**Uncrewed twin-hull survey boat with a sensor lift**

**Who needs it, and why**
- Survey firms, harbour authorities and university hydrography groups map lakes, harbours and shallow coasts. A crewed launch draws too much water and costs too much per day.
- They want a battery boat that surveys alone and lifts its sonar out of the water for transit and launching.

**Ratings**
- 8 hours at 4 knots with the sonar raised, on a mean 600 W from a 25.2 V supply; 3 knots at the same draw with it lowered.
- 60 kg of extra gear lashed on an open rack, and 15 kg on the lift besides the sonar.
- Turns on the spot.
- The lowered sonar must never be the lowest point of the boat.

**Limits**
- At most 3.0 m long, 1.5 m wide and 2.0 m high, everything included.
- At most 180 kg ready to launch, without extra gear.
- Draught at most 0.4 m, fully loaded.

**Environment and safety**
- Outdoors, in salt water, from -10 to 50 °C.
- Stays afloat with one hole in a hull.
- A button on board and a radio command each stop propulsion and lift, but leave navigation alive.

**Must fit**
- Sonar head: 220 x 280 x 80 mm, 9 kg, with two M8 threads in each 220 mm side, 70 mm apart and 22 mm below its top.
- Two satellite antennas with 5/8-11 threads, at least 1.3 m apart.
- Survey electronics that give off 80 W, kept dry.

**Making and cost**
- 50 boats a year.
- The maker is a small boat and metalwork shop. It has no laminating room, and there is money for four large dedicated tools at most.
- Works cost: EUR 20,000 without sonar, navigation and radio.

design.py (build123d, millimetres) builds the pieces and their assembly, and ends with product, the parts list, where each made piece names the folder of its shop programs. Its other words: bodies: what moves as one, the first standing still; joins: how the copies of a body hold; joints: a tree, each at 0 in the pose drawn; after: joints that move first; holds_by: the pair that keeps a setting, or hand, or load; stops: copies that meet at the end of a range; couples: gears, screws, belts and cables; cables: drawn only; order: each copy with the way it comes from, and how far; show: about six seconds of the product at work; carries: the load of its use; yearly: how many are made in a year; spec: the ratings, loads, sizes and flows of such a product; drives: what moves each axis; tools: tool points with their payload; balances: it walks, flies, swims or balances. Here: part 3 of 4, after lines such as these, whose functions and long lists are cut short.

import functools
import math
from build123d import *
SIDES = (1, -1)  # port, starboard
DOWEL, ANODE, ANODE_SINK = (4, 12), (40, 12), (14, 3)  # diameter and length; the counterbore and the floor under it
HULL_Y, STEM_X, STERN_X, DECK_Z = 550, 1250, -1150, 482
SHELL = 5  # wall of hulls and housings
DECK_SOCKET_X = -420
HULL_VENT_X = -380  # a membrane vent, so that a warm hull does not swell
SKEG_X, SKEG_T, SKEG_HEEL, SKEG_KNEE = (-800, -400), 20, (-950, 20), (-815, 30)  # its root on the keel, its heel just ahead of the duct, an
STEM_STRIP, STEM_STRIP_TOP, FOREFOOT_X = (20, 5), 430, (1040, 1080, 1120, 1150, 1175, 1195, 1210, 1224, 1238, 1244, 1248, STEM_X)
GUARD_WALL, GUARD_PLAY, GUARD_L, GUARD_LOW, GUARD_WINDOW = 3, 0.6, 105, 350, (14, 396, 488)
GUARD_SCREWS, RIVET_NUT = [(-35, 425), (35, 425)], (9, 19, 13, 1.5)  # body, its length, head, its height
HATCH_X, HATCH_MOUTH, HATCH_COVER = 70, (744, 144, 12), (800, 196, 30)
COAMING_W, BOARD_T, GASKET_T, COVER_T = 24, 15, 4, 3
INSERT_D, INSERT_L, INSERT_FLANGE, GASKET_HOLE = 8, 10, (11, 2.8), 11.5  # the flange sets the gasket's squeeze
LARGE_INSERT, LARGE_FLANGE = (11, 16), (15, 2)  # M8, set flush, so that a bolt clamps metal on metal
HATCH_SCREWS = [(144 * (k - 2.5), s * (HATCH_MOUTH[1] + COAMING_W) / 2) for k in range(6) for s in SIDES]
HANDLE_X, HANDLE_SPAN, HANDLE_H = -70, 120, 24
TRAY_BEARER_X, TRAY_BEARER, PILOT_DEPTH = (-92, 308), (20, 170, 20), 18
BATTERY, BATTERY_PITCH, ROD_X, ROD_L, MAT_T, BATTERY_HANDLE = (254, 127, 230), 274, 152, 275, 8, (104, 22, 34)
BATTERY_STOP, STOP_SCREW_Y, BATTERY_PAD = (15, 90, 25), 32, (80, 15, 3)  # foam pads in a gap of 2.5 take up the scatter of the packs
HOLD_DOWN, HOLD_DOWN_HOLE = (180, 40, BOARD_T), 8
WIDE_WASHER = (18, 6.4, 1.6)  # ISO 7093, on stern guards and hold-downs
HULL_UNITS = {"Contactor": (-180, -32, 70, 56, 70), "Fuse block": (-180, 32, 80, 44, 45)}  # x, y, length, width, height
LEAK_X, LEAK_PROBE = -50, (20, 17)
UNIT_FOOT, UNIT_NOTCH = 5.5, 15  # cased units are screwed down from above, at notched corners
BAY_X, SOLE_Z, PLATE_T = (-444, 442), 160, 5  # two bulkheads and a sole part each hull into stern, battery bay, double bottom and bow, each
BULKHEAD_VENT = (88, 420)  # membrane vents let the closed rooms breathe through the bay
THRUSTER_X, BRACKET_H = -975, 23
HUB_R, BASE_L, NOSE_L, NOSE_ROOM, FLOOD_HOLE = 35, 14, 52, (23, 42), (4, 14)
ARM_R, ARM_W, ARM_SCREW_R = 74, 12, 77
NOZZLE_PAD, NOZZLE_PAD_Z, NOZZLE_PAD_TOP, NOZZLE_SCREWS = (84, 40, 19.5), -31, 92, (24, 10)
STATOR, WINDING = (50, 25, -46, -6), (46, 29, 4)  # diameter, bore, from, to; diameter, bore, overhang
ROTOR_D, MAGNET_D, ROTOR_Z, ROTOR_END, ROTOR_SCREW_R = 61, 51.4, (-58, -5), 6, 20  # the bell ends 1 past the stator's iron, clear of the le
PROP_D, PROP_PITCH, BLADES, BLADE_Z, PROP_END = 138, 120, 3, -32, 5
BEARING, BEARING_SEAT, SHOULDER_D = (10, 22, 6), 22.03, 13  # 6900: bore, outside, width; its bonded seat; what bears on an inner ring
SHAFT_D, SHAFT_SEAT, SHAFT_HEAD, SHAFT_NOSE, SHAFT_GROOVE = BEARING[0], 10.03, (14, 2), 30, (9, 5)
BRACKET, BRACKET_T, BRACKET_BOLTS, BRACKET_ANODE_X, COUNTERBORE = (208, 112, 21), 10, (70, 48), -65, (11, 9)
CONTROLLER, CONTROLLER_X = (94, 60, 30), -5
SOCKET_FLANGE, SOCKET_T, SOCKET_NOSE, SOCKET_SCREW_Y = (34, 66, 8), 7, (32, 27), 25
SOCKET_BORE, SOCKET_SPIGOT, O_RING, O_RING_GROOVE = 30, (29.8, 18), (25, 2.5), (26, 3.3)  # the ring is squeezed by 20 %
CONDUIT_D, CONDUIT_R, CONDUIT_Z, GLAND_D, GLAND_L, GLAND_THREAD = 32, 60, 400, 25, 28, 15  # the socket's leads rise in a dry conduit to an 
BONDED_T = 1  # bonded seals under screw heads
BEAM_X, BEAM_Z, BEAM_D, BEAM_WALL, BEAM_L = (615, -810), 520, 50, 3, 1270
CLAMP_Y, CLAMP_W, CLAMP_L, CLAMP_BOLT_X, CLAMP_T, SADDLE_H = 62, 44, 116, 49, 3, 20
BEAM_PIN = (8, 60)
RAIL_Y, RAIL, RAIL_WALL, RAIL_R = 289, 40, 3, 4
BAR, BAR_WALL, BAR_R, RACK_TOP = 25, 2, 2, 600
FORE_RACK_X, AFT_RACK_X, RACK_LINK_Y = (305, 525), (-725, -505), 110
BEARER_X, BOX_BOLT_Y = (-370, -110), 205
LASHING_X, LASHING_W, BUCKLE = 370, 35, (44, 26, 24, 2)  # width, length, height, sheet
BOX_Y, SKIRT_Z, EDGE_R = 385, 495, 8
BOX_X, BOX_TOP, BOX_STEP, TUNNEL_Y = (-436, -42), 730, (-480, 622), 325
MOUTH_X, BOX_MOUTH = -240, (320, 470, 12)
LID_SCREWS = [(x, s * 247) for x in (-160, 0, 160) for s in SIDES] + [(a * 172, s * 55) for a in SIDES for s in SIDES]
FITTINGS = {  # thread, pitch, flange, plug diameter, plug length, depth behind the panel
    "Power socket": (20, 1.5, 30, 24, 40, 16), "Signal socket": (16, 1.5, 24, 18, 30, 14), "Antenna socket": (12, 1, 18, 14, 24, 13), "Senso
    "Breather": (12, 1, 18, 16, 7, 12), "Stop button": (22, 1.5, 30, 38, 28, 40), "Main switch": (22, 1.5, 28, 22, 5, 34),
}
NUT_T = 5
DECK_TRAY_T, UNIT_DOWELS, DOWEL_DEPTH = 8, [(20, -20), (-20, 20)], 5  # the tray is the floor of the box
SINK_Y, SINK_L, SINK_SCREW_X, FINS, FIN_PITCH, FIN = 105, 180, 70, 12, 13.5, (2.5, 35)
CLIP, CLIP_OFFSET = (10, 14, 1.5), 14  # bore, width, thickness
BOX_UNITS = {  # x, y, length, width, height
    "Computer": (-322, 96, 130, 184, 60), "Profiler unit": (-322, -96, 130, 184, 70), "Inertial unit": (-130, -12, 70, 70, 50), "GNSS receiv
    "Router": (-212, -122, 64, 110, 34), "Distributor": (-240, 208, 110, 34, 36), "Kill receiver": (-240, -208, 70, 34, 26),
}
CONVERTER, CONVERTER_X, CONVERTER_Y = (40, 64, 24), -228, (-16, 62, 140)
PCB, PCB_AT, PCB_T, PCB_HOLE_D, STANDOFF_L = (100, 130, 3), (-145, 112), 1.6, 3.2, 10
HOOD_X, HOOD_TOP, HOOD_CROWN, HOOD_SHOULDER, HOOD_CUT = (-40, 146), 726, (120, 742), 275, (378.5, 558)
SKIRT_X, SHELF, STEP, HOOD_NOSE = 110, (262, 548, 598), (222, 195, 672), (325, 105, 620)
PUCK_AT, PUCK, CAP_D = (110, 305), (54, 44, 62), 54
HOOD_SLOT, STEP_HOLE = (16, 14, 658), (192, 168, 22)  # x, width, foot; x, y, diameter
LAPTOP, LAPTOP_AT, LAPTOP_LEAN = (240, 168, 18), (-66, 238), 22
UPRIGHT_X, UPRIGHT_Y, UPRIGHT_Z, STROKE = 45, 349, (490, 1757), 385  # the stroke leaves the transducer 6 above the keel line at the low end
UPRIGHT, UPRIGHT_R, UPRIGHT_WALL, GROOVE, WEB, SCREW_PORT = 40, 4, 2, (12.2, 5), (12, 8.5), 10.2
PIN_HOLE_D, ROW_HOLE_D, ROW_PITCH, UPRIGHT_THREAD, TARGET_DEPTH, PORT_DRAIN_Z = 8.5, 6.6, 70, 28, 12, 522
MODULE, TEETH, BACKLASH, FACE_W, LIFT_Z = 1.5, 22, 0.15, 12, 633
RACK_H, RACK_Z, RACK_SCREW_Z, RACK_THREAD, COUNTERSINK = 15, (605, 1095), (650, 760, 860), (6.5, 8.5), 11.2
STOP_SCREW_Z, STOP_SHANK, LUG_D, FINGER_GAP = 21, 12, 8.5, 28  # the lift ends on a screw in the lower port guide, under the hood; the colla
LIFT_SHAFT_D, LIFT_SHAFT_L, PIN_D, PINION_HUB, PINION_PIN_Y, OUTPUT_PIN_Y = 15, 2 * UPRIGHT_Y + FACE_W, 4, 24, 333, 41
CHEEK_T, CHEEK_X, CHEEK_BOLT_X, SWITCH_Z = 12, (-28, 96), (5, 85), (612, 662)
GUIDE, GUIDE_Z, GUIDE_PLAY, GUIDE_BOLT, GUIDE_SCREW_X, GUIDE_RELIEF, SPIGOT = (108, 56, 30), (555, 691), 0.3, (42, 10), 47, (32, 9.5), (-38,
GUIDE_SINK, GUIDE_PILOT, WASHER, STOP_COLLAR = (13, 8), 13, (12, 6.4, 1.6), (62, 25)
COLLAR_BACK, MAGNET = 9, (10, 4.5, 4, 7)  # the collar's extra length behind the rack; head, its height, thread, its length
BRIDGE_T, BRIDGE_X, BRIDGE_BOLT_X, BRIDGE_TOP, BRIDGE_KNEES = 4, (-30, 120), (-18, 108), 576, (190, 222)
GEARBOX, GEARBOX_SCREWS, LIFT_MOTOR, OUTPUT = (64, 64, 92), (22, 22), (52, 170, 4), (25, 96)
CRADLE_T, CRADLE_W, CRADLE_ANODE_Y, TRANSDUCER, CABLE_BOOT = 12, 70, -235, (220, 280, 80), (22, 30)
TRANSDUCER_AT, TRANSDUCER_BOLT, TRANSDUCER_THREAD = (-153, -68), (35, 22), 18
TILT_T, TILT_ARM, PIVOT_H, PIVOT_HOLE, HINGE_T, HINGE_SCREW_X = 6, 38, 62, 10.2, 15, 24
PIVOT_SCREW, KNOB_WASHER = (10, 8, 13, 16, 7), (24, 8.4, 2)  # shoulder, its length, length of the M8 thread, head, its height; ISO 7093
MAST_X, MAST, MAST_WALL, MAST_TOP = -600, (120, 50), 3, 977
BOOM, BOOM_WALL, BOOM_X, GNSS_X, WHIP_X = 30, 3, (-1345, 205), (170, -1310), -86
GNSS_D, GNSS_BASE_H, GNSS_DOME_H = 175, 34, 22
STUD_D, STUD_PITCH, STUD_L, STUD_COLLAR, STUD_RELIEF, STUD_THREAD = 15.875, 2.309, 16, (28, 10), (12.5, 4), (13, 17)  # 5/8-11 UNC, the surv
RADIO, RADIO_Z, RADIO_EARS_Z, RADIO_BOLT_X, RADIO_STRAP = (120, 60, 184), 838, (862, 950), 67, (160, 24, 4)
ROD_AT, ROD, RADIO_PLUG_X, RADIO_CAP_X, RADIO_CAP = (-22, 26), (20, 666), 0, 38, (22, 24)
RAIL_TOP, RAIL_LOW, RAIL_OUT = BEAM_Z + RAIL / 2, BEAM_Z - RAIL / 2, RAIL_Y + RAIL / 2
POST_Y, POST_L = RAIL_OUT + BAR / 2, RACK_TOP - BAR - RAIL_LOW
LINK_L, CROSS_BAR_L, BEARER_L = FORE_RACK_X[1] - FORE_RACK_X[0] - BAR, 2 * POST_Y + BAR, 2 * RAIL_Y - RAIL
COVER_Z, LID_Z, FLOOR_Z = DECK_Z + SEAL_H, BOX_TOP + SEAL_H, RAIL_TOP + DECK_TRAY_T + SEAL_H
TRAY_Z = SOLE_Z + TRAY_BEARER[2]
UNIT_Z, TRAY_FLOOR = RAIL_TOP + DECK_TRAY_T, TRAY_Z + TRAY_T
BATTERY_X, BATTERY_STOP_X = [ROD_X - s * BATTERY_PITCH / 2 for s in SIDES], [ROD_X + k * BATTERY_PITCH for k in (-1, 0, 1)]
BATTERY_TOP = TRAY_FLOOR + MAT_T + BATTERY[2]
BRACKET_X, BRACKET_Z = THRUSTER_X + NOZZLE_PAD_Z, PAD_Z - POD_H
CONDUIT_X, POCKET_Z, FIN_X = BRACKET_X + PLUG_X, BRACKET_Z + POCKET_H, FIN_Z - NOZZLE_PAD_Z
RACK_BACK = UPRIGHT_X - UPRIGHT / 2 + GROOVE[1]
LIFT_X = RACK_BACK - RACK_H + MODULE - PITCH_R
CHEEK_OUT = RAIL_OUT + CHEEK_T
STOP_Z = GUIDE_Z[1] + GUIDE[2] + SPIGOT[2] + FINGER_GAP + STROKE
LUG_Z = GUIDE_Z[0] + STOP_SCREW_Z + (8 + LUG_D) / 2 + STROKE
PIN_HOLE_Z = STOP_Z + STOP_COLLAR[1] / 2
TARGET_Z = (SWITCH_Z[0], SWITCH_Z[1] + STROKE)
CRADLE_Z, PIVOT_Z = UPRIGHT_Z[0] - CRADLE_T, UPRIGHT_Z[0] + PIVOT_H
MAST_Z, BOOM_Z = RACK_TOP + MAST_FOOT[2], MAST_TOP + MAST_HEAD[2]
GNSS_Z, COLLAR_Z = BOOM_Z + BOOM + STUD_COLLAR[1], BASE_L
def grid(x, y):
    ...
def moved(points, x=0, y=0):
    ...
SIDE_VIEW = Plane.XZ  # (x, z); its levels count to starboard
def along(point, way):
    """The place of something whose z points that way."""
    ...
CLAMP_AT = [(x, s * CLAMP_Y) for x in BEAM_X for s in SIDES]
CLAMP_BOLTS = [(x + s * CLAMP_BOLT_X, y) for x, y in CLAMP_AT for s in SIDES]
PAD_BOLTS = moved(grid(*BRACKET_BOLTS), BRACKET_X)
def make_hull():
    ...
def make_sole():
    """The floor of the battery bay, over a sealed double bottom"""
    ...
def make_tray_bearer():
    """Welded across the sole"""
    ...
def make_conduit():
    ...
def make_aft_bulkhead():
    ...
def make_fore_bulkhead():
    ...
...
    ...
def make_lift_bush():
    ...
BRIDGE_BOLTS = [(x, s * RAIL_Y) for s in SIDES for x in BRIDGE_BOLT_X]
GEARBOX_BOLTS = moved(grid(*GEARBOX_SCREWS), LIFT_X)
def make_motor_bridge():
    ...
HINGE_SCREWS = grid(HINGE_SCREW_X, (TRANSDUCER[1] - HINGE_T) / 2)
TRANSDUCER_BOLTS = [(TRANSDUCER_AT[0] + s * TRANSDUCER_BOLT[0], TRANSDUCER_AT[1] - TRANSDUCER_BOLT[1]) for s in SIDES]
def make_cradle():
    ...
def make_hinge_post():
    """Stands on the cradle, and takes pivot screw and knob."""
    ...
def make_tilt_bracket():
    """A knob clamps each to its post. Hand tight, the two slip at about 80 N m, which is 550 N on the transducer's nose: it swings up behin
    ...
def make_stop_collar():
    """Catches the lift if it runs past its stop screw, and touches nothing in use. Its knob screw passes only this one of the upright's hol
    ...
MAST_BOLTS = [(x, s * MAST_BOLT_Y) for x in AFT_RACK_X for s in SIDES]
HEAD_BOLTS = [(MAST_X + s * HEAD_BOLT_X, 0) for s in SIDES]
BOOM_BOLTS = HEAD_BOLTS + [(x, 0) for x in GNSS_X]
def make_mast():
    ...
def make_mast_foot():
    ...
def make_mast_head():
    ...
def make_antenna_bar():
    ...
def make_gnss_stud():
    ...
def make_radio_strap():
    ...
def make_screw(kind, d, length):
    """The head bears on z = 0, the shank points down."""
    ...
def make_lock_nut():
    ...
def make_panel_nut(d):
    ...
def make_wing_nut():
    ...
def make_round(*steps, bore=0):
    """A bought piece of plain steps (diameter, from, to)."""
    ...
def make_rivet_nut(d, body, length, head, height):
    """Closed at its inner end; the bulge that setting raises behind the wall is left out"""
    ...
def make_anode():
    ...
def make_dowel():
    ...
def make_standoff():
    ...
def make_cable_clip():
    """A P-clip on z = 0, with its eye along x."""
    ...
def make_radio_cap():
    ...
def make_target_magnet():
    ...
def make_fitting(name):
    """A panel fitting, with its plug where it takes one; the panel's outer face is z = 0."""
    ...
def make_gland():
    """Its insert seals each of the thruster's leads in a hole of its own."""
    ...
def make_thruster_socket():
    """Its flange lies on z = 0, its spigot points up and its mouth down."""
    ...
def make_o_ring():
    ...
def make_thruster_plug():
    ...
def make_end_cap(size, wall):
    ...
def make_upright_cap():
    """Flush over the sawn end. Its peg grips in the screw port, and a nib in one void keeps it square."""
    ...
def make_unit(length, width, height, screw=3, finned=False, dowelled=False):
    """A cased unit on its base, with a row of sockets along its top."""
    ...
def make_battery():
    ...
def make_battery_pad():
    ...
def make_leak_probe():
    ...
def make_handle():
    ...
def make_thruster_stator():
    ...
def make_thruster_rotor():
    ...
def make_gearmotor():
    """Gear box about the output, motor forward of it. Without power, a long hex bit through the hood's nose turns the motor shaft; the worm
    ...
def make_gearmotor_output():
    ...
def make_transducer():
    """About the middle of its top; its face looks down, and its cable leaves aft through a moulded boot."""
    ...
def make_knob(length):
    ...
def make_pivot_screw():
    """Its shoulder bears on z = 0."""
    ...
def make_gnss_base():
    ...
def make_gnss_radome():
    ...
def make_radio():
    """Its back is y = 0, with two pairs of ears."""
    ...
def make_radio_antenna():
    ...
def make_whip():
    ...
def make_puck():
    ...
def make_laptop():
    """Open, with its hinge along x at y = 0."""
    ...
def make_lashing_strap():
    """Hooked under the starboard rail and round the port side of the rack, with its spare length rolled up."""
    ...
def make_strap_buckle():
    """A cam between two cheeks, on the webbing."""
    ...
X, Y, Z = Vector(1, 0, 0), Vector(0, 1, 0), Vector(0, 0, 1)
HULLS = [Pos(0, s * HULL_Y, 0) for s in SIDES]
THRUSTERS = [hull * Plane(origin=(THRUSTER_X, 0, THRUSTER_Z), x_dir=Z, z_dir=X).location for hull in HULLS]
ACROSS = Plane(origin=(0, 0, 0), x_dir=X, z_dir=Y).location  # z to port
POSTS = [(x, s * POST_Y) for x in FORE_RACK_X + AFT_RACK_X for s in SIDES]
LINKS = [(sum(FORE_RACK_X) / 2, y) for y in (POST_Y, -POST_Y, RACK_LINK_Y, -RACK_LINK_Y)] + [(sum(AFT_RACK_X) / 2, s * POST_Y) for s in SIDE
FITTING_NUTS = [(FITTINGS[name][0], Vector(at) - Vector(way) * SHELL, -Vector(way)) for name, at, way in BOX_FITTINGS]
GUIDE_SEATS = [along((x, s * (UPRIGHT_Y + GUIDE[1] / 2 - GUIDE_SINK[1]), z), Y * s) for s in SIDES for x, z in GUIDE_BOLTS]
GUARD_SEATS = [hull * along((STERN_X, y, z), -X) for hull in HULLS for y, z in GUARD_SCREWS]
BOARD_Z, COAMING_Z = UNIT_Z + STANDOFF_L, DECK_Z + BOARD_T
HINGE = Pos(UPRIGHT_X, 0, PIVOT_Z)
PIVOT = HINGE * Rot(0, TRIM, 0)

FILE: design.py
TRANSDUCER_PLACE = PIVOT * Pos(TRANSDUCER_AT[0], 0, TRANSDUCER_AT[1])
KNOB_SEATS = [HINGE * along((0, s * (TRANSDUCER[1] / 2 + TILT_T), -TILT_ARM), Y * s) for s in SIDES] + [along((UPRIGHT_X + GUIDE[0] / 2, UPRIGHT_Y, GUIDE_Z[0] + STOP_SCREW_Z), X)]
HULL_VENTS = [*(along((x, *BULKHEAD_VENT), X * s) for x, s in zip(BAY_X, SIDES)), Pos(HULL_VENT_X, 0, SOLE_Z), Pos(HULL_VENT_X, 0, COAMING_Z)]
GLAND_AT = Plane(origin=(BAY_X[0], 0, CONDUIT_Z), x_dir=Z, z_dir=X).location
BEARING_SEATS = [Pos(0, 0, BASE_L - BEARING[2]), Pos(0, 0, STATOR[2])]
GUIDES = [Pos(UPRIGHT_X, s * UPRIGHT_Y, z) for s in SIDES for z in GUIDE_Z]
MOUTHS = [Pos(MOUTH_X, 0, BOX_TOP), Pos(MOUTH_X, 0, FLOOR_Z) * Rot(180, 0, 0)]
PAD_SEATS = [hull * Pos(x, 0, TRAY_FLOOR + BATTERY_STOP[2] - BATTERY_PAD[1] / 2) * Plane(origin=way * s * size / 2, x_dir=way.cross(Z), z_dir=way * s).location
             for hull in HULLS for x in BATTERY_X for way, size in zip((X, Y), BATTERY) for s in SIDES]


def on(places, points, z, way=Z):
    """Places at points on a level, in each of some places."""
    return [place * along((x, y, z), way) for place in places for x, y in points]


def at(points, z, way=Z):
    return on([Pos()], points, z, way)


HULL_SCREW_SEATS = [seat * Pos(0, 0, RIVET_NUT[3] + GUARD_WALL) for seat in GUARD_SEATS]
ANODE_SEATS = on(HULLS, [(BRACKET_X + BRACKET_ANODE_X, 0)], BRACKET_Z - BRACKET_T, -Z) + at([(UPRIGHT_X, CRADLE_ANODE_Y)], CRADLE_Z, -Z)


def fitted(name):
    return [along(where, way) for kind, where, way in BOX_FITTINGS if kind == name]


def nutted(d):
    return [along(where, way) for size, where, way in FITTING_NUTS if size == d]


SCREWS = {  # standard, diameter, length; all of A4 stainless steel
    "Clamp bolt": ("ISO4762", 8, 16), "Thruster bolt": ("ISO4762", 8, 25), "Transducer bolt": ("ISO4762", 8, 20), "Foot bolt": ("ISO4762", 8, 45),
    "Frame bolt": ("ISO4762", 8, 50), "Bridge bolt": ("ISO4762", 8, 55), "Head bolt": ("ISO4762", 8, 50), "Cheek bolt": ("ISO4762", 8, 65), "Cradle bolt": ("ISO4762", 12, 35), "Nozzle screw": ("ISO4762", 6, 25), "Guide screw": ("ISO4762", 6, 60),
    "Radio screw": ("ISO4762", 6, 65), "Cover screw": ("ISO7380", 6, 12), "Fixing screw": ("ISO7380", 6, 12), "Hull screw": ("ISO7380", 6, 20), "Rack screw": ("ISO10642", 5, 35), "Unit screw": ("ISO7380", 4, 10), "Propeller screw": ("ISO7380", 4, 10),
    "Base screw": ("ISO7380", 6, 20), "Anode screw": ("ISO7380", 6, 12), "Tray screw": ("ISO7380", 3, 10),
    "Socket screw": ("ISO4762", 6, 16), "Controller screw": ("ISO7380", 4, 12), "Post screw": ("ISO4762", 6, 25), "Stop screw": ("ISO4762", 8, 40), "Lug screw": ("ISO4762", 5, 35),
    "Board screw": ("ISO7045", 3, 6), "Set screw": ("ISO4026", 4, 5), "Battery rod": ("ROD", 6, ROD_L), "Shell screw": ("TAPPING", 4.8, 16), "Hood screw": ("TAPPING", 4.8, 19), "Thruster screw": ("TAPPING", 3.5, 13),
}

if __name__ == "__main__":
    screw = {name: make_screw(*size) for name, size in SCREWS.items()}
    fitting = {name: make_fitting(name) for name in FITTINGS}
    panel_nut = {d: make_panel_nut(d) for d in (12, 16, 20, 22)}
    unit = {name: Pos(x, y) * make_unit(*size, 4 if name in HULL_UNITS else 3, name == "Computer", name == "Inertial unit") for name, (x, y, *size) in {**HULL_UNITS, **BOX_UNITS}.items()}
    insert = make_round((INSERT_D, -INSERT_L, 0), (INSERT_FLANGE[0], 0, INSERT_FLANGE[1]), bore=6)
    lock_nut, pin, panel_plug = make_lock_nut(), make_round((PIN_D, 0, PINION_HUB)), make_round((12.9, -8, 0), (20, 0, 2))

    def copies_of(piece, places):
        return [place * piece for place in places]

    def in_hulls(piece, place=Pos()):
        return [hull * place * piece for hull in HULLS]

    def in_thrusters(piece, *places):
        return [thruster * place * piece for thruster in THRUSTERS for place in places or [Pos()]]

    assembly = Compound(children=[
        *in_hulls(make_hull()),  # Hull
        *in_hulls(make_sole(), Pos(0, 0, SOLE_Z - PLATE_T)),  # Sole
        *copies_of(make_tray_bearer(), on(HULLS, [(x, 0) for x in TRAY_BEARER_X], SOLE_Z)),  # Tray bearer
        *in_hulls(make_aft_bulkhead(), Plane.YZ.offset(BAY_X[0] - PLATE_T).location),  # Aft bulkhead
        *in_hulls(make_fore_bulkhead(), Plane.YZ.offset(BAY_X[1]).location),  # Fore bulkhead
        *in_hulls(make_bow_foam()),  # Bow foam
        *in_hulls(make_conduit()),  # Conduit
        *in_hulls(make_skeg(), SIDE_VIEW.offset(-SKEG_T / 2).location),  # Skeg
        *in_hulls(make_stem_strip(), SIDE_VIEW.offset(-STEM_STRIP[0] / 2).location),  # Stem strip
        *copies_of(make_rivet_nut(6, *RIVET_NUT), GUARD_SEATS),  # Rivet nut
        *in_hulls(make_stern_guard()),  # Stern guard
        *in_hulls(make_hatch_coaming(), Pos(HATCH_X, 0, DECK_Z)),  # Hatch coaming
        *in_hulls(make_hatch_gasket(), Pos(HATCH_X, 0, DECK_Z + BOARD_T)),  # Hatch gasket
        *in_hulls(make_hatch_cover(), Pos(HATCH_X, 0, COVER_Z)),  # Hatch cover
        *in_hulls(make_handle(), Pos(HATCH_X + HANDLE_X, 0, COVER_Z + COVER_T)),  # Hatch handle
        *in_hulls(make_battery_tray(), Pos(0, 0, TRAY_Z)),  # Battery tray
        *copies_of(make_battery_stop(), on(HULLS, [(x, 0) for x in BATTERY_STOP_X], TRAY_FLOOR)),  # Battery stop
        *copies_of(make_battery_pad(), PAD_SEATS),  # Battery pad
        *in_hulls(make_battery_mat(), Pos(0, 0, TRAY_FLOOR)),  # Battery mat
        *copies_of(make_battery(), [hull * Pos(x, 0, TRAY_FLOOR + MAT_T) for hull in HULLS for x in BATTERY_X]),  # Battery
        *in_hulls(make_round((8.7, -0.9, 0), (11, 0, 4), bore=6), along((ROD_X, 0, TRAY_Z), -Z)),  # Clinch nut
        *copies_of(make_round((5.4, -0.9, 0), (7.9, 0, 2), bore=4), on(HULLS, HULL_UNIT_SCREWS, TRAY_Z, -Z)),  # Unit nut
        *in_hulls(screw["Battery rod"], Pos(ROD_X, 0, TRAY_Z + ROD_L - 5)),  # Battery rod
        *in_hulls(make_hold_down(), Pos(ROD_X, 0, BATTERY_TOP)),  # Hold-down
        *in_hulls(make_wing_nut(), Pos(ROD_X, 0, BATTERY_TOP + HOLD_DOWN[2] + WIDE_WASHER[2])),  # Wing nut
        *in_hulls(unit["Contactor"], Pos(0, 0, TRAY_FLOOR)),  # Contactor
        *in_hulls(unit["Fuse block"], Pos(0, 0, TRAY_FLOOR)),  # Fuse block
        *in_hulls(make_leak_probe(), Pos(LEAK_X, 0, TRAY_Z)),  # Leak sensor

        *in_hulls(make_thruster_pod(), Pos(BRACKET_X, 0, BRACKET_Z)),  # Thruster pod
        *in_hulls(make_thruster_socket(), Pos(CONDUIT_X, 0, POCKET_Z)),  # Thruster socket
        *in_hulls(make_o_ring(), Pos(CONDUIT_X, 0, POCKET_Z + SOCKET_SPIGOT[1] / 2)),  # Socket seal
        *copies_of(screw["Socket screw"], on(HULLS, moved(SOCKET_SCREWS, BRACKET_X), POCKET_Z - SOCKET_T, -Z)),  # Socket screw
        *in_hulls(make_thruster_plug(), Pos(CONDUIT_X, 0, BRACKET_Z)),  # Thruster plug
        *in_hulls(make_unit(*CONTROLLER, 4), Pos(BRACKET_X + CONTROLLER_X, 0, BRACKET_Z)),  # Motor controller
        *copies_of(screw["Controller screw"], on(HULLS, moved(BRACKET_SCREWS, BRACKET_X), BRACKET_Z + UNIT_FOOT)),  # Controller screw
        *in_hulls(make_thruster_bracket(), Pos(BRACKET_X, 0, BRACKET_Z)),  # Thruster bracket
        *in_hulls(make_gland(), GLAND_AT),  # Cable gland
        *in_thrusters(make_nozzle()),  # Nozzle
        *in_thrusters(make_stator_base()),  # Stator base
        *in_thrusters(make_nose_cone()),  # Nose cone
        *in_thrusters(make_support_tube()),  # Support tube
        *in_thrusters(make_round((BEARING[1], 0, BEARING[2]), bore=14.4), *BEARING_SEATS),  # Bearing outer ring
        *in_thrusters(make_round((13.8, 0, BEARING[2]), bore=BEARING[0]), *BEARING_SEATS),  # Bearing inner ring
        *in_thrusters(make_thruster_stator()),  # Thruster stator
        *in_thrusters(make_thruster_rotor()),  # Thruster rotor
        *in_thrusters(make_propeller_shaft()),  # Propeller shaft
        *in_thrusters(make_shaft_collar(), Pos(0, 0, COLLAR_Z) * Rot(0, 0, 180)),  # Shaft collar
        *in_thrusters(screw["Set screw"], along((-SHAFT_GROOVE[0] / 2 - 5, 0, SET_SCREW_Z), -X)),  # Set screw
        THRUSTERS[0] * make_port_propeller(),  # Port propeller-1
        THRUSTERS[1] * make_starboard_propeller(),  # Starboard propeller-1
        *in_thrusters(screw["Propeller screw"], *at(ROTOR_SCREWS, ROTOR_Z[0] - PROP_END, -Z)),  # Propeller screw
        *in_thrusters(screw["Thruster screw"], *at(TUBE_SCREWS, BASE_L), *at(NOSE_SCREWS, BASE_L + 4), *(radial(a, BASE_L / 2).offset(ARM_SCREW_R).location for a in ARM_ANGLES)),  # Thruster screw
        *copies_of(screw["Nozzle screw"], on(HULLS, moved(grid(*NOZZLE_SCREWS), BRACKET_X), BRACKET_Z - COUNTERBORE[1])),  # Nozzle screw
        *copies_of(screw["Thruster bolt"], on(HULLS, PAD_BOLTS, BRACKET_Z - BRACKET_T, -Z)),  # Thruster bolt
        *copies_of(make_anode(), ANODE_SEATS),  # Anode
        *copies_of(screw["Anode screw"], [seat * Pos(0, 0, ANODE_SINK[1]) for seat in ANODE_SEATS]),  # Anode screw

        *copies_of(make_beam(), [Pos(x, 0, BEAM_Z) * ACROSS for x in BEAM_X]),  # Beam
        *copies_of(make_beam_sleeve(), [hull * Pos(x, 0, BEAM_Z) * ACROSS for hull in HULLS for x in BEAM_X]),  # Beam sleeve
        *copies_of(make_round((BEAM_PIN[0], -BEAM_PIN[1] / 2, BEAM_PIN[1] / 2)), on(HULLS, [(x, 0) for x in BEAM_X], BEAM_Z, X)),  # Beam pin
        *copies_of(make_beam_plug(), [along((x, s * BEAM_L / 2, BEAM_Z), Y * s) for s in SIDES for x in BEAM_X]),  # Beam plug
        *copies_of(make_saddle(), on(HULLS, CLAMP_AT[:2], DECK_Z)),  # Saddle
        *copies_of(make_aft_saddle(), on(HULLS, CLAMP_AT[2:], DECK_Z)),  # Aft saddle
        *copies_of(make_beam_clamp(), [place * Rot(0, 0, 90) for place in on(HULLS, CLAMP_AT[:2], BEAM_Z)]),  # Beam clamp
        *copies_of(make_aft_beam_clamp(), [place * Rot(0, 0, 90) for place in on(HULLS, CLAMP_AT[2:], BEAM_Z)]),  # Aft beam clamp
        *copies_of(screw["Clamp bolt"], on(HULLS, CLAMP_BOLTS, BEAM_Z + CLAMP_FOOT + CLAMP_T)),  # Clamp bolt
        *copies_of(make_rail(), [Pos(0, s * RAIL_Y, BEAM_Z) for s in SIDES]),  # Rail
        *copies_of(make_bearer(), [Pos(x, 0, RAIL_TOP - BAR / 2) * ACROSS for x in BEARER_X]),  # Bearer
        *copies_of(make_rack_post(), at(POSTS, RAIL_LOW + POST_L / 2)),  # Rack post
        *copies_of(make_rack_bar(), [Pos(x, 0, RACK_TOP - BAR / 2) * ACROSS for x in FORE_RACK_X]),  # Rack bar
        *copies_of(make_mast_bar(), [Pos(x, 0, RACK_TOP - BAR / 2) * ACROSS for x in AFT_RACK_X]),  # Mast bar
        *copies_of(make_rack_link(), at(LINKS, RACK_TOP - BAR / 2, X)),  # Rack link
        *copies_of(make_rail_crush_tube(), at(BRIDGE_BOLTS, RAIL_LOW) + [along((x, s * RAIL_OUT, BEAM_Z), -Y * s) for s in SIDES for x in CHEEK_BOLT_X]),  # Rail crush tube
        *copies_of(make_rack_crush_tube(), at(BOX_BOLTS, RAIL_TOP - BAR) + at(MAST_BOLTS, RACK_TOP - BAR)),  # Rack crush tube
        *copies_of(make_end_cap(BAR, BAR_WALL), [along((x, s * CROSS_BAR_L / 2, RACK_TOP - BAR / 2), Y * s) for x in FORE_RACK_X + AFT_RACK_X for s in SIDES]),  # Rack end cap
        Pos(LASHING_X, 0, 0) * make_lashing_strap(),  # Lashing strap-1
        Pos(LASHING_X, POST_Y, RACK_TOP + 2) * make_strap_buckle(),  # Strap buckle-1

        *copies_of(make_lift_cheek(), [SIDE_VIEW.offset(-CHEEK_OUT).location, SIDE_VIEW.offset(RAIL_OUT).location]),  # Lift cheek
        *copies_of(screw["Cheek bolt"], [along((x, s * CHEEK_OUT, BEAM_Z), Y * s) for s in SIDES for x in CHEEK_BOLT_X]),  # Cheek bolt
        *copies_of(make_lift_bush(), [along((LIFT_X, s * CHEEK_OUT, LIFT_Z), Y * s) for s in SIDES]),  # Lift bush
        GUIDES[0] * make_guide(),  # Guide-1
        *copies_of(make_wide_guide(), GUIDES[1:]),  # Wide guide
        *copies_of(make_dowel(), [along((x, s * (CHEEK_OUT - DOWEL[1] / 2), z), Y * s) for s in SIDES for x, z in GUIDE_DOWELS] + at(INERTIAL_DOWELS, UNIT_Z - DOWEL_DEPTH)),  # Dowel
        *copies_of(make_round((WASHER[0], 0, WASHER[2]), bore=WASHER[1]), GUIDE_SEATS + at(HOOD_SCREWS, HOOD_TOP)),  # Guide washer
        *copies_of(screw["Guide screw"], [seat * Pos(0, 0, WASHER[2]) for seat in GUIDE_SEATS]),  # Guide screw
        Pos() * make_motor_bridge(),  # Motor bridge-1
        Pos(LIFT_X, 0, LIFT_Z) * make_gearmotor(),  # Lift gearmotor-1
        Pos(LIFT_X, 0, LIFT_Z) * ACROSS * make_gearmotor_output(),  # Lift gearmotor output-1
        Pos(LIFT_X, 0, LIFT_Z) * ACROSS * make_lift_shaft(),  # Lift shaft-1
        *copies_of(make_pinion(), [Plane(origin=(LIFT_X, s * (UPRIGHT_Y + FACE_W / 2), LIFT_Z), x_dir=X, z_dir=-Y * s).location for s in SIDES]),  # Pinion
        *copies_of(pin, [along((LIFT_X - PINION_HUB / 2, y, LIFT_Z), X) for y in SHAFT_PINS]),  # Drive pin
        *copies_of(make_round((12, -50, 5)), [along((UPRIGHT_X, CHEEK_OUT, z), Y) for z in SWITCH_Z]),  # Limit switch
        *copies_of(make_upright(), [Pos(UPRIGHT_X, s * UPRIGHT_Y, 0) for s in SIDES]),  # Upright
        *copies_of(make_upright_cap(), [Pos(UPRIGHT_X, s * UPRIGHT_Y, UPRIGHT_Z[1]) for s in SIDES]),  # Upright end cap
        *copies_of(make_gear_rack(), [Pos(RACK_BACK, s * UPRIGHT_Y, 0) for s in SIDES]),  # Gear rack
        *copies_of(screw["Rack screw"], [along((UPRIGHT_X + UPRIGHT / 2 - GROOVE[1], s * UPRIGHT_Y, z), X) for s in SIDES for z in RACK_SCREW_Z]),  # Rack screw
        *copies_of(screw["Lug screw"], at([(UPRIGHT_X + UPRIGHT / 2 - GROOVE[1], s * UPRIGHT_Y) for s in SIDES], LUG_Z, X)),  # Lug screw
        KNOB_SEATS[2] * Pos(0, 0, KNOB_WASHER[2]) * screw["Stop screw"],  # Stop screw-1
        *copies_of(make_target_magnet(), [along((UPRIGHT_X, UPRIGHT_Y - UPRIGHT / 2 + GROOVE[1], z), -Y) for z in TARGET_Z]),  # Target magnet
        Pos(UPRIGHT_X, 0, CRADLE_Z) * make_cradle(),  # Cradle-1
        *copies_of(screw["Cradle bolt"], at([(UPRIGHT_X, s * UPRIGHT_Y) for s in SIDES], CRADLE_Z, -Z)),  # Cradle bolt
        *copies_of(make_hinge_post(), [HINGE * SIDE_VIEW.offset(y).location for y in (-TRANSDUCER[1] / 2, TRANSDUCER[1] / 2 - HINGE_T)]),  # Hinge post
        *copies_of(screw["Post screw"], at(moved(HINGE_SCREWS, UPRIGHT_X), CRADLE_Z, -Z)),  # Post screw
        *copies_of(make_tilt_bracket(), [PIVOT * SIDE_VIEW.offset(y).location for y in (-TRANSDUCER[1] / 2 - TILT_T, TRANSDUCER[1] / 2)]),  # Tilt bracket
        *copies_of(make_pivot_screw(), [HINGE * along((0, s * TRANSDUCER[1] / 2, 0), Y * s) for s in SIDES]),  # Pivot screw
        *copies_of(make_round((KNOB_WASHER[0], 0, KNOB_WASHER[2]), bore=KNOB_WASHER[1]), KNOB_SEATS),  # Large washer
        *copies_of(make_knob(20), [seat * Pos(0, 0, KNOB_WASHER[2]) for seat in KNOB_SEATS[:2]]),  # Tilt knob
        TRANSDUCER_PLACE * make_transducer(),  # Transducer-1
        *copies_of(screw["Transducer bolt"], [PIVOT * along((x, s * (TRANSDUCER[1] / 2 + TILT_T), z), Y * s) for s in SIDES for x, z in TRANSDUCER_BOLTS]),  # Transducer bolt
        Pos(BEARER_X[0], 0, RAIL_TOP - BAR) * make_cable_clip(),  # Cable clip-1
        *copies_of(make_round((20, -10, 0)), at([(UPRIGHT_X, s * RAIL_Y) for s in SIDES], RAIL_LOW)),  # Buffer
        Pos(UPRIGHT_X, UPRIGHT_Y, STOP_Z) * make_stop_collar(),  # Stop collar-1
        along((UPRIGHT_X, UPRIGHT_Y + STOP_COLLAR[0] / 2, PIN_HOLE_Z), Y) * make_knob(60),  # Stop knob-1
        Pos() * make_lift_hood(),  # Lift hood-1
        *copies_of(screw["Hood screw"], at(HOOD_SCREWS, HOOD_TOP + WASHER[2])),  # Hood screw
        *copies_of(make_round((25.6, -7, 0), (CAP_D, 0, 4)), [along((LIFT_X, s * BOX_Y, LIFT_Z), Y * s) for s in SIDES]),  # Hood cap
        along(CRANK_AT, X) * make_round((12.9, -8, 0), (17, 0, 2)),  # Crank cap-1
        Pos(*STEP_HOLE[:2], STEP[2]) * make_round((STEP_HOLE[2] + 0.5, -7, 0), (34, 0, 3), (26, 3, 26)),  # Step plug-1
        Pos(*PUCK_AT, HOOD_TOP) * make_puck(),  # Puck antenna-1
        Pos(PUCK_AT[0], -PUCK_AT[1], HOOD_TOP) * panel_plug,  # Blanking plug-1

        Pos() * make_equipment_box(),  # Equipment box-1
        *copies_of(make_box_coaming(), MOUTHS),  # Box coaming
        *copies_of(make_box_gasket(), [place * Pos(0, 0, BOARD_T) for place in MOUTHS]),  # Box gasket
        Pos(0, 0, LID_Z) * make_lid(),  # Lid-1
        Pos(0, 0, RAIL_TOP) * make_electronics_tray(),  # Electronics tray-1
        *copies_of(make_heat_sink(), [Pos(MOUTH_X, s * SINK_Y, RAIL_TOP) for s in SIDES]),  # Heat sink
        Pos(0, 0, UNIT_Z) * unit["Computer"],  # Computer-1
        Pos(0, 0, UNIT_Z) * unit["Profiler unit"],  # Profiler unit-1
        Pos(0, 0, UNIT_Z) * unit["Inertial unit"],  # Inertial unit-1
        Pos(0, 0, UNIT_Z) * unit["GNSS receiver"],  # GNSS receiver-1
        Pos(0, 0, UNIT_Z) * unit["Router"],  # Router-1
        Pos(0, 0, UNIT_Z) * unit["Distributor"],  # Distributor-1
        Pos(0, 0, UNIT_Z) * unit["Kill receiver"],  # Kill receiver-1
        Pos(CONVERTER_X, CONVERTER_Y[0], UNIT_Z) * make_unit(*CONVERTER),  # Profiler converter-1
        *copies_of(make_unit(*CONVERTER), at([(CONVERTER_X, y) for y in CONVERTER_Y[1:]], UNIT_Z)),  # Converter
        *copies_of(make_standoff(), at(STANDOFFS, UNIT_Z)),  # Standoff
        Pos(*PCB_AT, BOARD_Z) * make_control_board(),  # Control board-1
        *copies_of(screw["Board screw"], at(STANDOFFS, BOARD_Z + PCB_T)),  # Board screw
        *copies_of(fitting["Power socket"], on(HULLS, [(DECK_SOCKET_X, 0)], COAMING_Z) + fitted("Power socket")),  # Power socket
        *copies_of(fitting["Signal socket"], fitted("Signal socket")),  # Signal socket
        *copies_of(fitting["Antenna socket"], fitted("Antenna socket")),  # Antenna socket
        *copies_of(fitting["Sensor socket"], fitted("Sensor socket")),  # Sensor socket
        *copies_of(fitting["Breather"], fitted("Breather") + [hull * vent for hull in HULLS for vent in HULL_VENTS]),  # Breather
        *copies_of(fitting["Stop button"], fitted("Stop button")),  # Stop button
        *copies_of(fitting["Main switch"], fitted("Main switch")),  # Main switch
        *copies_of(panel_nut[20], nutted(20)),  # Panel nut M20
        *copies_of(panel_nut[16], nutted(16)),  # Panel nut M16

        *copies_of(panel_nut[12], nutted(12) + at([PUCK_AT], HOOD_TOP - SHELL, -Z) + [along((UPRIGHT_X, RAIL_OUT, z), -Y) for z in SWITCH_Z]),  # Panel nut M12
        *copies_of(panel_nut[22], nutted(22)),  # Panel nut M22
        Pos(*LAPTOP_AT, LID_Z + COVER_T) * make_laptop(),  # Laptop-1

        Pos(0, 0, RACK_TOP) * make_mast_foot(),  # Mast foot-1
        Pos(MAST_X, 0, MAST_Z) * make_mast(),  # Mast-1
        Pos(0, 0, MAST_TOP) * make_mast_head(),  # Mast head-1
        *copies_of(screw["Foot bolt"], at(MAST_BOLTS, MAST_Z)),  # Foot bolt
        Pos(0, 0, BOOM_Z + BOOM / 2) * make_antenna_bar(),  # Antenna bar-1
        *copies_of(make_boom_crush_tube(), at(BOOM_BOLTS, BOOM_Z)),  # Boom crush tube
        *copies_of(make_end_cap(BOOM, BOOM_WALL), [along((x, 0, BOOM_Z + BOOM / 2), X * -s) for x, s in zip(BOOM_X, SIDES)]),  # Bar end cap
        *copies_of(make_gnss_stud(), at([(x, 0) for x in GNSS_X], GNSS_Z)),  # GNSS stud
        *copies_of(make_round((8, -40, 0), (16, 0, 12), (30, 12, 18)), at([(x, 0) for x in GNSS_X], BOOM_Z, -Z)),  # Stud bolt
        *copies_of(make_gnss_base(), [Pos(x, 0, GNSS_Z) for x in GNSS_X]),  # GNSS antenna
        *copies_of(make_gnss_radome(), [Pos(x, 0, GNSS_Z + GNSS_BASE_H) for x in GNSS_X]),  # GNSS radome
        Pos(WHIP_X, 0, BOOM_Z + BOOM) * make_whip(),  # Whip antenna-1
        along((WHIP_X, 0, BOOM_Z), -Z) * make_panel_nut(6),  # Whip nut-1
        Pos(MAST_X, -MAST[1] / 2, RADIO_Z) * make_radio(),  # Radio-1
        along((MAST_X + RADIO_CAP_X, -(MAST[1] + RADIO[1]) / 2, RADIO_Z), -Z) * make_radio_cap(),  # Radio cap-1
        *copies_of(make_radio_strap(), [Pos(MAST_X, MAST[1] / 2, z) * ACROSS for z in RADIO_EARS_Z]),  # Radio strap
        *copies_of(screw["Radio screw"], [along((MAST_X + s * RADIO_BOLT_X, MAST[1] / 2 + RADIO_STRAP[2], z), Y) for z in RADIO_EARS_Z for s in SIDES]),  # Radio screw
        *copies_of(make_radio_antenna(), at([(MAST_X + x, -(MAST[1] + RADIO[1]) / 2) for x in ROD_AT], RADIO_Z + RADIO[2])),  # Radio antenna

        *copies_of(insert, on(HULLS, moved(HATCH_SCREWS, HATCH_X), COAMING_Z) + on(MOUTHS, LID_SCREWS, BOARD_T) + on(HULLS, moved(grid(*NOZZLE_SCREWS), BRACKET_X), BRACKET_Z - BRACKET_H - INSERT_FLANGE[1]) + on(HULLS, moved(SOCKET_SCREWS, BRACKET_X), POCKET_Z + INSERT_FLANGE[1], -Z)),  # Insert
        *copies_of(make_round((LARGE_INSERT[0], -LARGE_INSERT[1], 0), (LARGE_FLANGE[0], -LARGE_FLANGE[1], 0), bore=8), on(HULLS, CLAMP_BOLTS, DECK_Z + SADDLE_H) + on(HULLS, PAD_BOLTS, BRACKET_Z, -Z)),  # Large insert
        *copies_of(screw["Cover screw"], on(HULLS, moved(HATCH_SCREWS, HATCH_X), COVER_Z + COVER_T) + at(moved(LID_SCREWS, MOUTH_X), LID_Z + COVER_T)),  # Cover screw
        *copies_of(screw["Base screw"], at(moved(LID_SCREWS, MOUTH_X), RAIL_TOP, -Z)),  # Base screw
        *copies_of(screw["Fixing screw"], on(HULLS, moved(HANDLE_SCREWS, HATCH_X), COVER_Z - BONDED_T, -Z) + at(GEARBOX_BOLTS, BRIDGE_TOP - BRIDGE_T, -Z)),  # Fixing screw
        *copies_of(make_round((WIDE_WASHER[0], 0, WIDE_WASHER[2]), bore=WIDE_WASHER[1]), HULL_SCREW_SEATS + on(HULLS, [(ROD_X, 0)], BATTERY_TOP + HOLD_DOWN[2])),  # Wide washer
        *copies_of(screw["Hull screw"], [seat * Pos(0, 0, WIDE_WASHER[2]) for seat in HULL_SCREW_SEATS]),  # Hull screw
        *copies_of(make_round((11, 0, BONDED_T), bore=6.7), on(HULLS, moved(HANDLE_SCREWS, HATCH_X), COVER_Z, -Z)),  # Handle seal
        *copies_of(make_round((14, 0, BONDED_T), bore=8.7), at(BOX_BOLTS, UNIT_Z)),  # Bolt seal
        *copies_of(screw["Unit screw"], on(HULLS, HULL_UNIT_SCREWS, TRAY_FLOOR + UNIT_FOOT) + on(HULLS, [(LEAK_X, 0)], TRAY_FLOOR)),  # Unit screw
        *copies_of(screw["Tray screw"], at(SINK_SCREWS, RAIL_TOP - UNIT_FOOT, -Z) + at(BOX_UNIT_SCREWS, UNIT_Z + UNIT_FOOT)),  # Tray screw
        *copies_of(screw["Shell screw"], on(HULLS, TRAY_SCREWS, TRAY_FLOOR) + on(HULLS, STOP_SCREWS, TRAY_Z, -Z) + at([(BEARER_X[0], CLIP_OFFSET)], RAIL_TOP - BAR - CLIP[2], -Z)),  # Shell screw
        *copies_of(screw["Bridge bolt"], at(BRIDGE_BOLTS, RAIL_TOP + BRIDGE_T)),  # Bridge bolt
        *copies_of(screw["Frame bolt"], at(BOX_BOLTS, UNIT_Z + BONDED_T)),  # Frame bolt
        *copies_of(screw["Head bolt"], at(HEAD_BOLTS, BOOM_Z + BOOM)),  # Head bolt
        *copies_of(lock_nut, at(BRIDGE_BOLTS, RAIL_LOW, -Z) + at(BOX_BOLTS, RAIL_TOP - BAR, -Z) + at(HEAD_BOLTS, MAST_TOP, -Z) + at(MAST_BOLTS, RACK_TOP - BAR, -Z) + [along((x, s * (RAIL_OUT - RAIL), BEAM_Z), -Y * s) for s in SIDES for x in CHEEK_BOLT_X]),  # Lock nut
    ])


# ================================================================ The product

def c(name, *numbers):
    """Copies of a piece by their numbers."""
    return [f"{name}-{n}" for n in numbers or [1]]


def run(name, count, k=0, skip=0):
    """The k-th run of so many copies, after some others."""
    return c(name, *range(skip + k * count + 1, skip + (k + 1) * count + 1))


def put(copies, way=None, travel=80, **more):
    return {"put": copies, **({"from": list(way), "travel": travel} if way else {}), **more}


def group(name, steps, way, travel):
    return [{"group": name, "steps": steps}, put(["@" + name], way, travel)]


def thread(male, d, pitch, start, end):
    return {"male": male, "d": d, "pitch": pitch, "from": list(start), "to": list(end)}


def tapped(points, d, pitch, start, end):
    return [thread(False, d, pitch, (x, y, start), (x, y, end)) for x, y in points]


def made(material, finish, *names):
    return {name: {"folder": name.lower().replace(" ", "_").replace("-", "_"), "material": material, "finish": finish} for name in names}


def bought(what, finish, material, grams, threads=None, **more):
    return {"bought": what, "finish": finish, "material": material, "grams": grams, **({"threads": threads} if threads else {}), **more}


def cased(what, grams, finish="dark grey paint"):
    return bought(what, finish, "aluminium 6061-T6", grams)


def panel(name, what, grams, finish="black plastic"):
    d, pitch, *_, depth = FITTINGS[name]
    return {name: bought(what, finish, "PA6-GF30", grams, [thread(True, d, pitch, (0, 0, 0), (0, 0, -depth))])}


YELLOW, BLACK, A4, AL, SHEET = "#f8d420", "#18191c", "stainless steel 316", "aluminium 6061-T6", "aluminium 5052-H32"
THRUSTER_MOTOR = "flooded brushless outrunner motor, frameless, coated stator 50 x 40, 25 V 1000 W 3000 rpm, sensorless, three leads of 10 mm2"
GEARMOTOR = "sealed worm gearmotor 24 V 40 W, 200:1 with its spur stage, 9 N m at 15 rpm, self-locking, hollow output 15, with Hall encoder and manual override"
LOCKED = ("Unit screw", "Guide screw", "Rack screw", "Lug screw", "Propeller screw", "Set screw", "Cradle bolt", "Transducer bolt", "Post screw", "Tray screw", "Nozzle screw", "Controller screw", "Radio screw",
          "Fixing screw", "Board screw")
PATCHED = ("Hull screw", "Battery rod", "Clamp bolt", "Thruster bolt", "Socket screw", "Stop screw", "Anode screw")  # liquid thread lock would crack the plastics beside them, turn an insert out, or insulate an anode
LASHING = "lashing strap with cam buckle, polyester webbing 35 mm"
GNSS = "GNSS survey antenna, 5/8-11 mount, TNC socket"
pieces = {
    **made("HDPE", YELLOW + " plastic", "Hull", "Hatch coaming", "Aft bulkhead", "Fore bulkhead", "Sole", "Tray bearer", "Skeg", "Thruster pod", "Saddle", "Aft saddle", "Equipment box", "Lift hood"),
    **made("HDPE", "black plastic", "Box coaming", "Hold-down"),
    **made(SHEET, YELLOW + " paint", "Hatch cover", "Lid"),
    **made(SHEET, "aluminium", "Battery tray", "Motor bridge"),
    **made(SHEET, "black anodised aluminium", "Tilt bracket"),
    **made("foam", "black rubber", "Hatch gasket", "Box gasket"),
    **made("rubber EPDM", "black rubber", "Battery mat"),
    **made("HDPE", "#6f8020 plastic", "Beam sleeve"),
    **made("HDPE", "#5a6a2a plastic", "Stem strip"),
    **made("ASA", "white plastic", "Stern guard"),
    **made("PA12", "black plastic", "Nozzle", "Stator base", "Nose cone", "Port propeller", "Starboard propeller"),
    **made("acetal (POM)", "black plastic", "Battery stop"),
    **made("acetal (POM)", "white plastic", "Guide", "Wide guide", "Lift bush"),
    **made(AL, BLACK + " paint", "Beam", "Rail", "Bearer", "Rack post", "Rack bar", "Mast bar", "Rack link", "Mast", "Mast foot", "Mast head", "Antenna bar", "Rail crush tube", "Rack crush tube", "Boom crush tube"),
    **made(AL, "black anodised aluminium", "Thruster bracket", "Stop collar", "Cradle", "Hinge post", "GNSS stud"),
    **made(AL, "aluminium", "Beam plug", "Lift cheek", "Electronics tray"),
    **made("aluminium 6063-T6", "black anodised aluminium", "Heat sink"),
    **made("aluminium 6063-T6", "aluminium", "Upright"),
    **made(A4, "stainless steel", "Beam clamp", "Aft beam clamp", "Support tube", "Propeller shaft", "Shaft collar", "Lift shaft", "Gear rack", "Radio strap"),
    **made("phosphor bronze", "bronze", "Pinion"),
    **made("FR4", "green", "Control board"),
    **{name: {"bought": f"{kind} {'' if kind == 'TAPPING' else 'M'}{d}x{length} A4" + ", thread lock" * (name in LOCKED) + ", nylon patch" * (name in PATCHED), "material": A4, "finish": "stainless steel"} for name, (kind, d, length) in SCREWS.items()},
    **{name: {"bought": what, "material": A4, "finish": "stainless steel"} for name, what in {"Lock nut": "ISO7040 M8", "Guide washer": "ISO7089 M6", "Wing nut": "DIN315 M6, nylon patch", "Clinch nut": "CLINCH M6", "Unit nut": "CLINCH M4", "Dowel": f"ISO2338 {DOWEL[0]}x{DOWEL[1]}"}.items()},
    **{name: bought("BEARING 6900 2RS, full ceramic with PTFE seals, runs in water", "white ceramic", "ceramic", grams) for name, grams in (("Bearing outer ring", 5), ("Bearing inner ring", 2.5))},
    "Standoff": bought("hexagon spacer M3 x 10, male and female", "stainless steel", A4, 2, [thread(True, 3, 0.5, (0, 0, 0), (0, 0, -4.5))] + tapped([(0, 0)], 3, 0.5, STANDOFF_L, STANDOFF_L - 7)),
    "Stud bolt": bought("knurled thumb screw DIN 464 M8 x 40, nylon patch", "stainless steel", A4, 65, [thread(True, 8, 1.25, (0, 0, 0), (0, 0, -40))]),
    "Beam pin": bought(f"grooved pin ISO 8740 {BEAM_PIN[0]} x {BEAM_PIN[1]}", "stainless steel", A4, 24),
    "Large insert": bought("knurled flanged heat-set insert M8, stainless", "stainless steel", A4, 7, tapped([(0, 0)], 8, 1.25, 0, -LARGE_INSERT[1])),
    "Large washer": bought("large washer ISO 7093 M8, 24 x 2", "stainless steel", A4, 6),
    "Pivot screw": bought("shoulder screw 10 x 8, M8, thread lock", "stainless steel", A4, 20, [thread(True, 8, 1.25, (0, 0, 0), (0, 0, -PIVOT_SCREW[2]))]),
    "Tilt knob": bought("star knob screw M8 x 20, nylon patch", "black plastic", A4, 30, [thread(True, 8, 1.25, (0, 0, 0), (0, 0, -20))]),
    "Thruster socket": bought("wet-mateable flange socket, floating insert, 2 poles of 60 A and 4 for signals, with moulded leads of 1.2 m", "black plastic", "PA6-GF30", 380),
    "Thruster plug": bought("wet-mateable flange plug, 2 poles of 60 A and 4 for signals, with moulded leads", "black plastic", "PA6-GF30", 50),
    "Socket seal": {"bought": f"ORING {O_RING[0]}x{O_RING[1]}", "material": "rubber EPDM", "finish": "black rubber"},
    "Anode": bought(f"sacrificial zinc disc anode {ANODE[0]} x {ANODE[1]}", "zinc", "zinc", 85),
    "Cable clip": bought("rubber-lined P-clip 10", "stainless steel", A4, 7),
    "Radio cap": bought("screw-on dust cap M16", "#c8d23c plastic", "PA6", 6, tapped([(0, 0)], 16, 1.5, 0, 12)),
    "Drive pin": bought(f"grooved pin ISO 8740 {PIN_D} x {PINION_HUB}", "stainless steel", A4, 2.4),  # drawn without its three ridges, which stand 0.15 proud
    "Rivet nut": bought("closed-end rivet nut M6, sealed under its head", "stainless steel", A4, 6, tapped([(0, 0)], 6, 1, -7, RIVET_NUT[3] - RIVET_NUT[1])),
    "Wide washer": bought("large washer ISO 7093 M6, 18 x 1.6", "stainless steel", A4, 2.8),
    "Bolt seal": bought("bonded seal M8, stainless ring with EPDM lip", "stainless steel", A4, 0.6),
    "Handle seal": bought("bonded seal M6, stainless ring with EPDM lip", "stainless steel", A4, 0.4),
    "Target magnet": bought("switching magnet sealed in a slotted stainless screw M4, thread lock", "stainless steel", A4, 3, [thread(True, MAGNET[2], 0.7, (0, 0, 0), (0, 0, -MAGNET[3]))]),
    **{f"Panel nut M{d}": bought(f"panel lock nut M{d} x {pitch}", "black plastic", "PA6-GF30", 3, tapped([(0, 0)], d, pitch, 0, NUT_T)) for d, pitch in ((12, 1), (16, 1.5), (20, 1.5), (22, 1.5))},
    "Whip nut": bought("antenna stud nut M6", "stainless steel", A4, 3, tapped([(0, 0)], 6, 1, 0, NUT_T)),
    "Insert": bought("knurled flanged heat-set insert M6, stainless", "stainless steel", A4, 3, tapped([(0, 0)], 6, 1, INSERT_FLANGE[1], -INSERT_L)),
    "Cable gland": bought("sealing cable gland, long thread M25 x 1.5, with an insert of three holes of 7, IP68", "black plastic", "PA6-GF30", 22, [thread(True, GLAND_D, 1.5, (0, 0, 0), (0, 0, -GLAND_THREAD))]),
    "Conduit": bought("pliable polyethylene conduit 32 with a female end M25 x 1.5", "black plastic", "HDPE", 190, [thread(False, GLAND_D, 1.5, (BAY_X[0] - PLATE_T, 0, CONDUIT_Z), (BAY_X[0] - PLATE_T - 14, 0, CONDUIT_Z))]),
    "Buffer": {"bought": "FOOT 20x10"},
    "Battery pad": bought("self-adhesive closed-cell EPDM foam tape 15 x 3, cut to 80", "black rubber", "foam", 0.6),
    "Bow foam": bought("two-part polyurethane pouring resin, rises to closed-cell foam of 35 kg/m3", "#e6dcb4 plastic", "foam", 1150),
    "Hatch handle": bought("bow handle 120", YELLOW + " plastic", "PA6-GF30", 25, tapped([(s * HANDLE_SPAN / 2, 0) for s in SIDES], 6, 1, 0, 11)),
    "Rack end cap": bought("ribbed tube end cap 25 x 25", "black plastic", "LDPE", 4),
    "Bar end cap": bought("ribbed tube end cap 30 x 30", "black plastic", "LDPE", 5),
    "Upright end cap": bought("push-in rubber end cap for profile 40 x 40", "#d4d6d8 rubber", "rubber EPDM", 8),
    "Hood cap": bought("push-in rubber cap for a 25 hole", "#3c3a3e rubber", "rubber EPDM", 15),  # the pinions are rinsed through these holes
    "Crank cap": bought("rubber blanking plug for a 12.5 hole, yellow", YELLOW + " rubber", "rubber EPDM", 2),
    "Blanking plug": bought("rubber blanking plug for a 12.5 hole", "black rubber", "rubber EPDM", 2),
    "Stop knob": bought("star knob screw M8 x 60", "black plastic", A4, 45, [thread(True, 8, 1.25, (0, 0, 0), (0, 0, -60))]),
    "Lashing strap": bought(LASHING, "#f2781e fabric", "fabric", 250),
    "Strap buckle": bought(LASHING, "stainless steel", A4, 50),
    "Step plug": bought("rubber pull plug for a 22 hole", "#f2781e rubber", "rubber EPDM", 15),
    "Laptop": bought("set-up laptop with its own battery", "#454c5c plastic", "PC-ABS", 1100, prop=True),
    "Battery": bought("lithium-ion battery pack 25.2 V 60 Ah, IP67, with protection board and thermistor, 80 A fuse inside, enable input, RS-485, touch-proof plugs and handle", "#28467a plastic", "PC-ABS V0", 10000),
    "Motor controller": cased("potted submersible brushless motor controller 18 to 34 V 100 A, IP68, reversible, with settable current limit and wet-mateable keyed plugs", 330, "black anodised aluminium"),
    "Contactor": cased("sealed contactor 100 A, coil 24 V 4 W for 18 to 32 V, with timed precharge through 10 ohm and a mirror contact", 400, "black plastic"),
    "Fuse block": cased("fuse block with a fuse of 60 A for the drive, one of 15 A for the box, and a negative bus", 150, "black plastic"),
    "Leak sensor": bought("leak sensor, conductive probe 5 V", "white plastic", "PP", 10, tapped([(0, 0)], 4, 0.7, 0, -11)),
    "Thruster stator": bought(THRUSTER_MOTOR, "copper", "electrical steel M270-35A", 480),
    "Thruster rotor": bought(THRUSTER_MOTOR, "stainless steel", A4, 420, tapped(ROTOR_SCREWS, 4, 0.7, ROTOR_Z[0], ROTOR_Z[0] + ROTOR_END)),
    "Lift gearmotor": bought(GEARMOTOR, "dark grey paint", "aluminium A380", 1900, tapped(grid(*GEARBOX_SCREWS), 6, 1, BRIDGE_TOP - LIFT_Z, BRIDGE_TOP - LIFT_Z + 11)),
    "Lift gearmotor output": bought(GEARMOTOR, "stainless steel", A4, 240),
    "Limit switch": bought("magnetic proximity sensor M12, 24 V NPN, reach 8 mm, IP68", "stainless steel", A4, 30, [thread(True, 12, 1, (0, 0, 5), (0, 0, -50))]),
    "Transducer": bought("parametric sub-bottom profiler transducer 100 kHz, potted", "#2a2d33 plastic", "TPU", 9000,
                         [thread(False, 8, 1.25, (x, y, -TRANSDUCER_BOLT[1]), (x, y - math.copysign(TRANSDUCER_THREAD, y), -TRANSDUCER_BOLT[1])) for x, y in grid(TRANSDUCER_BOLT[0], TRANSDUCER[1] / 2)]),
    "Computer": cased("fanless industrial computer 12 V 20 W", 1400),
    "Profiler unit": cased("sub-bottom profiler transceiver 24 V 30 W", 1900, "#35507a paint"),
    "Inertial unit": cased("inertial navigation unit 12 V 3 W", 350, "#b03020 paint"),
    "GNSS receiver": cased("dual-antenna GNSS receiver 12 V 3 W", 300),
    "Router": cased("cellular router and network switch 12 V 12 W, with power over Ethernet", 280),
    "Distributor": cased("power distributor 18 to 34 V 15 A with ideal diodes and four fuses", 160, "black plastic"),
    "Kill receiver": cased("radio kill receiver 12 V 1 W with relay", 70, "black plastic"),
    "Profiler converter": cased("isolated DC-DC converter, 18 to 36 V in, 24 V out, 50 W", 120, "aluminium"),
    "Converter": cased("isolated DC-DC converter, 18 to 36 V in, 12 V out, 50 W", 120, "aluminium"),
    **panel("Power socket", "sealed panel socket M20 with plug, 2 poles of 20 A and 10 for signals, IP68", 70),
    **panel("Signal socket", "sealed panel socket M16 with plug, 12 poles, 5 A, IP68", 35),
    **panel("Antenna socket", "sealed TNC bulkhead socket with plug, 50 ohm", 25, "stainless steel"),
    **panel("Sensor socket", "sealed panel socket M12 with plug, 4 poles, 4 A, IP68", 20),
    **panel("Breather", "membrane vent M12, IP68", 4),
    **panel("Stop button", "latching emergency stop button 22 mm, 24 V 3 A, IP67", 50, "red plastic"),
    **panel("Main switch", "latching push switch 22 mm, two poles, 24 V 3 A, IP67", 35, "stainless steel"),
    "GNSS antenna": bought(GNSS, "black plastic", "ASA", 330, tapped([(0, 0)], STUD_D, STUD_PITCH, 0, STUD_L + 3)),
    "GNSS radome": bought(GNSS, "white plastic", "ASA", 120),
    "Radio": bought("network radio 5.8 GHz, 24 V 8 W over Ethernet, IP67", "white paint", "aluminium A380", 1100, [thread(False, 6, 1, (s * RADIO_BOLT_X, 0, z - RADIO_Z), (s * RADIO_BOLT_X, -13, z - RADIO_Z)) for z in RADIO_EARS_Z for s in SIDES]
                    + [thread(True, STUD_D, 1.058, (x, -RADIO[1] / 2, RADIO[2]), (x, -RADIO[1] / 2, RADIO[2] + 10)) for x in ROD_AT]
                    + [thread(True, 16, 1.5, (RADIO_CAP_X, -RADIO[1] / 2, 0), (RADIO_CAP_X, -RADIO[1] / 2, -10))]),
    "Radio antenna": bought("glass-fibre antenna 5.8 GHz 12 dBi, N plug", "white plastic", "ASA", 220, tapped([(0, 0)], STUD_D, 1.058, 0, 12)),
    "Whip antenna": bought("whip antenna 433 MHz on an M6 stud", "black plastic", "TPU", 25, [thread(True, 6, 1, (0, 0, 0), (0, 0, -BOOM - 10))]),
    "Puck antenna": bought("cellular puck antenna on an M12 stud", "black plastic", "ASA", 110, [thread(True, 12, 1, (0, 0, 0), (0, 0, -13))]),
}
pieces["Upright"]["threads"] = tapped([(0, 0)], 12, 1.75, UPRIGHT_Z[0], UPRIGHT_Z[0] + UPRIGHT_THREAD)
pieces["Hatch coaming"]["threads"] = [t for name, place in DECK_FITTINGS.items() for t in tapped([place], *FITTINGS[name][:2], 0, BOARD_T)]
for name, place in (("Aft bulkhead", BULKHEAD_VENT), ("Fore bulkhead", BULKHEAD_VENT), ("Sole", (HULL_VENT_X, 0))):
    pieces[name]["threads"] = tapped([place], *FITTINGS["Breather"][:2], 0, PLATE_T)
pieces["Lift cheek"]["threads"] = tapped([(UPRIGHT_X, z) for z in SWITCH_Z], 12, 1, 0, CHEEK_T) + tapped(GUIDE_BOLTS, 6, 1, 0, CHEEK_T)

HATCH_N, LID_N, PUCK_NUT = len(HATCH_SCREWS), len(LID_SCREWS), len(nutted(12)) + 1
joins = [
    *([f"Rail-{r}", other, "weld"] for r in (1, 2) for other in c("Beam", 1, 2) + c("Bearer", 1, 2) + c("Rack post", *range(r, 9, 2))),  # TIG, as all welds in aluminium
    *([bar, f"Rack post-{2 * k + n}", "weld"] for k, bar in enumerate(c("Rack bar", 1, 2) + c("Mast bar", 1, 2)) for n in (1, 2)),
    *([bar, f"Rack end cap-{2 * k + n}", "press"] for k, bar in enumerate(c("Rack bar", 1, 2) + c("Mast bar", 1, 2)) for n in (1, 2)),  # end caps grip by ribs that are not drawn
    *([f"{'Rack' if k < 5 else 'Mast'} bar-{n}", f"Rack link-{k}", "weld"] for k in range(1, 7) for n in (1, 2)),
    *([f"{name} crush tube-{k + 1}", host, "weld"] for name, hosts in (("Rail", c("Rail", 1, 1, 2, 2) * 2), ("Rack", c("Bearer", 1, 1, 2, 2) + c("Mast bar", 1, 1, 2, 2)), ("Boom", c("Antenna bar") * 4)) for k, host in enumerate(hosts)),  # countersunk for the weld and dressed flush
    ["Mast-1", "Mast foot-1", "weld"], ["Mast-1", "Mast head-1", "weld"], *([cap, "Antenna bar-1", "press"] for cap in c("Bar end cap", 1, 2)),
    *([f"Upright end cap-{k}", f"Upright-{k}", "press"] for k in (1, 2)),
    *([f"Beam plug-{k + 1}", f"Beam-{k % 2 + 1}", "glue"] for k in range(4)),
    *([f"Beam pin-{k + 1}", host, "press"] for k in range(4) for host in (f"Beam-{k % 2 + 1}", f"Beam sleeve-{k + 1}")),
    *([f"{name}-{k}", f"Hull-{k}", "weld"] for k in (1, 2) for name in ("Aft bulkhead", "Fore bulkhead", "Sole", "Hatch coaming", "Stem strip", "Skeg", "Conduit", "Thruster pod")),  # hot-gas and extrusion welds: the coamings inside and out, the conduit from outside and dressed flush
    *([f"Sole-{k + 1}", other, "weld"] for k in (0, 1) for other in c("Aft bulkhead", k + 1) + c("Fore bulkhead", k + 1) + run("Tray bearer", 2, k)),
    *([f"{name}-{k + 1}", f"Hull-{k // 2 + 1}", "weld"] for k in range(4) for name in ("Saddle", "Aft saddle")),
    *([coaming, "Equipment box-1", "weld"] for coaming in c("Box coaming", 1, 2)),
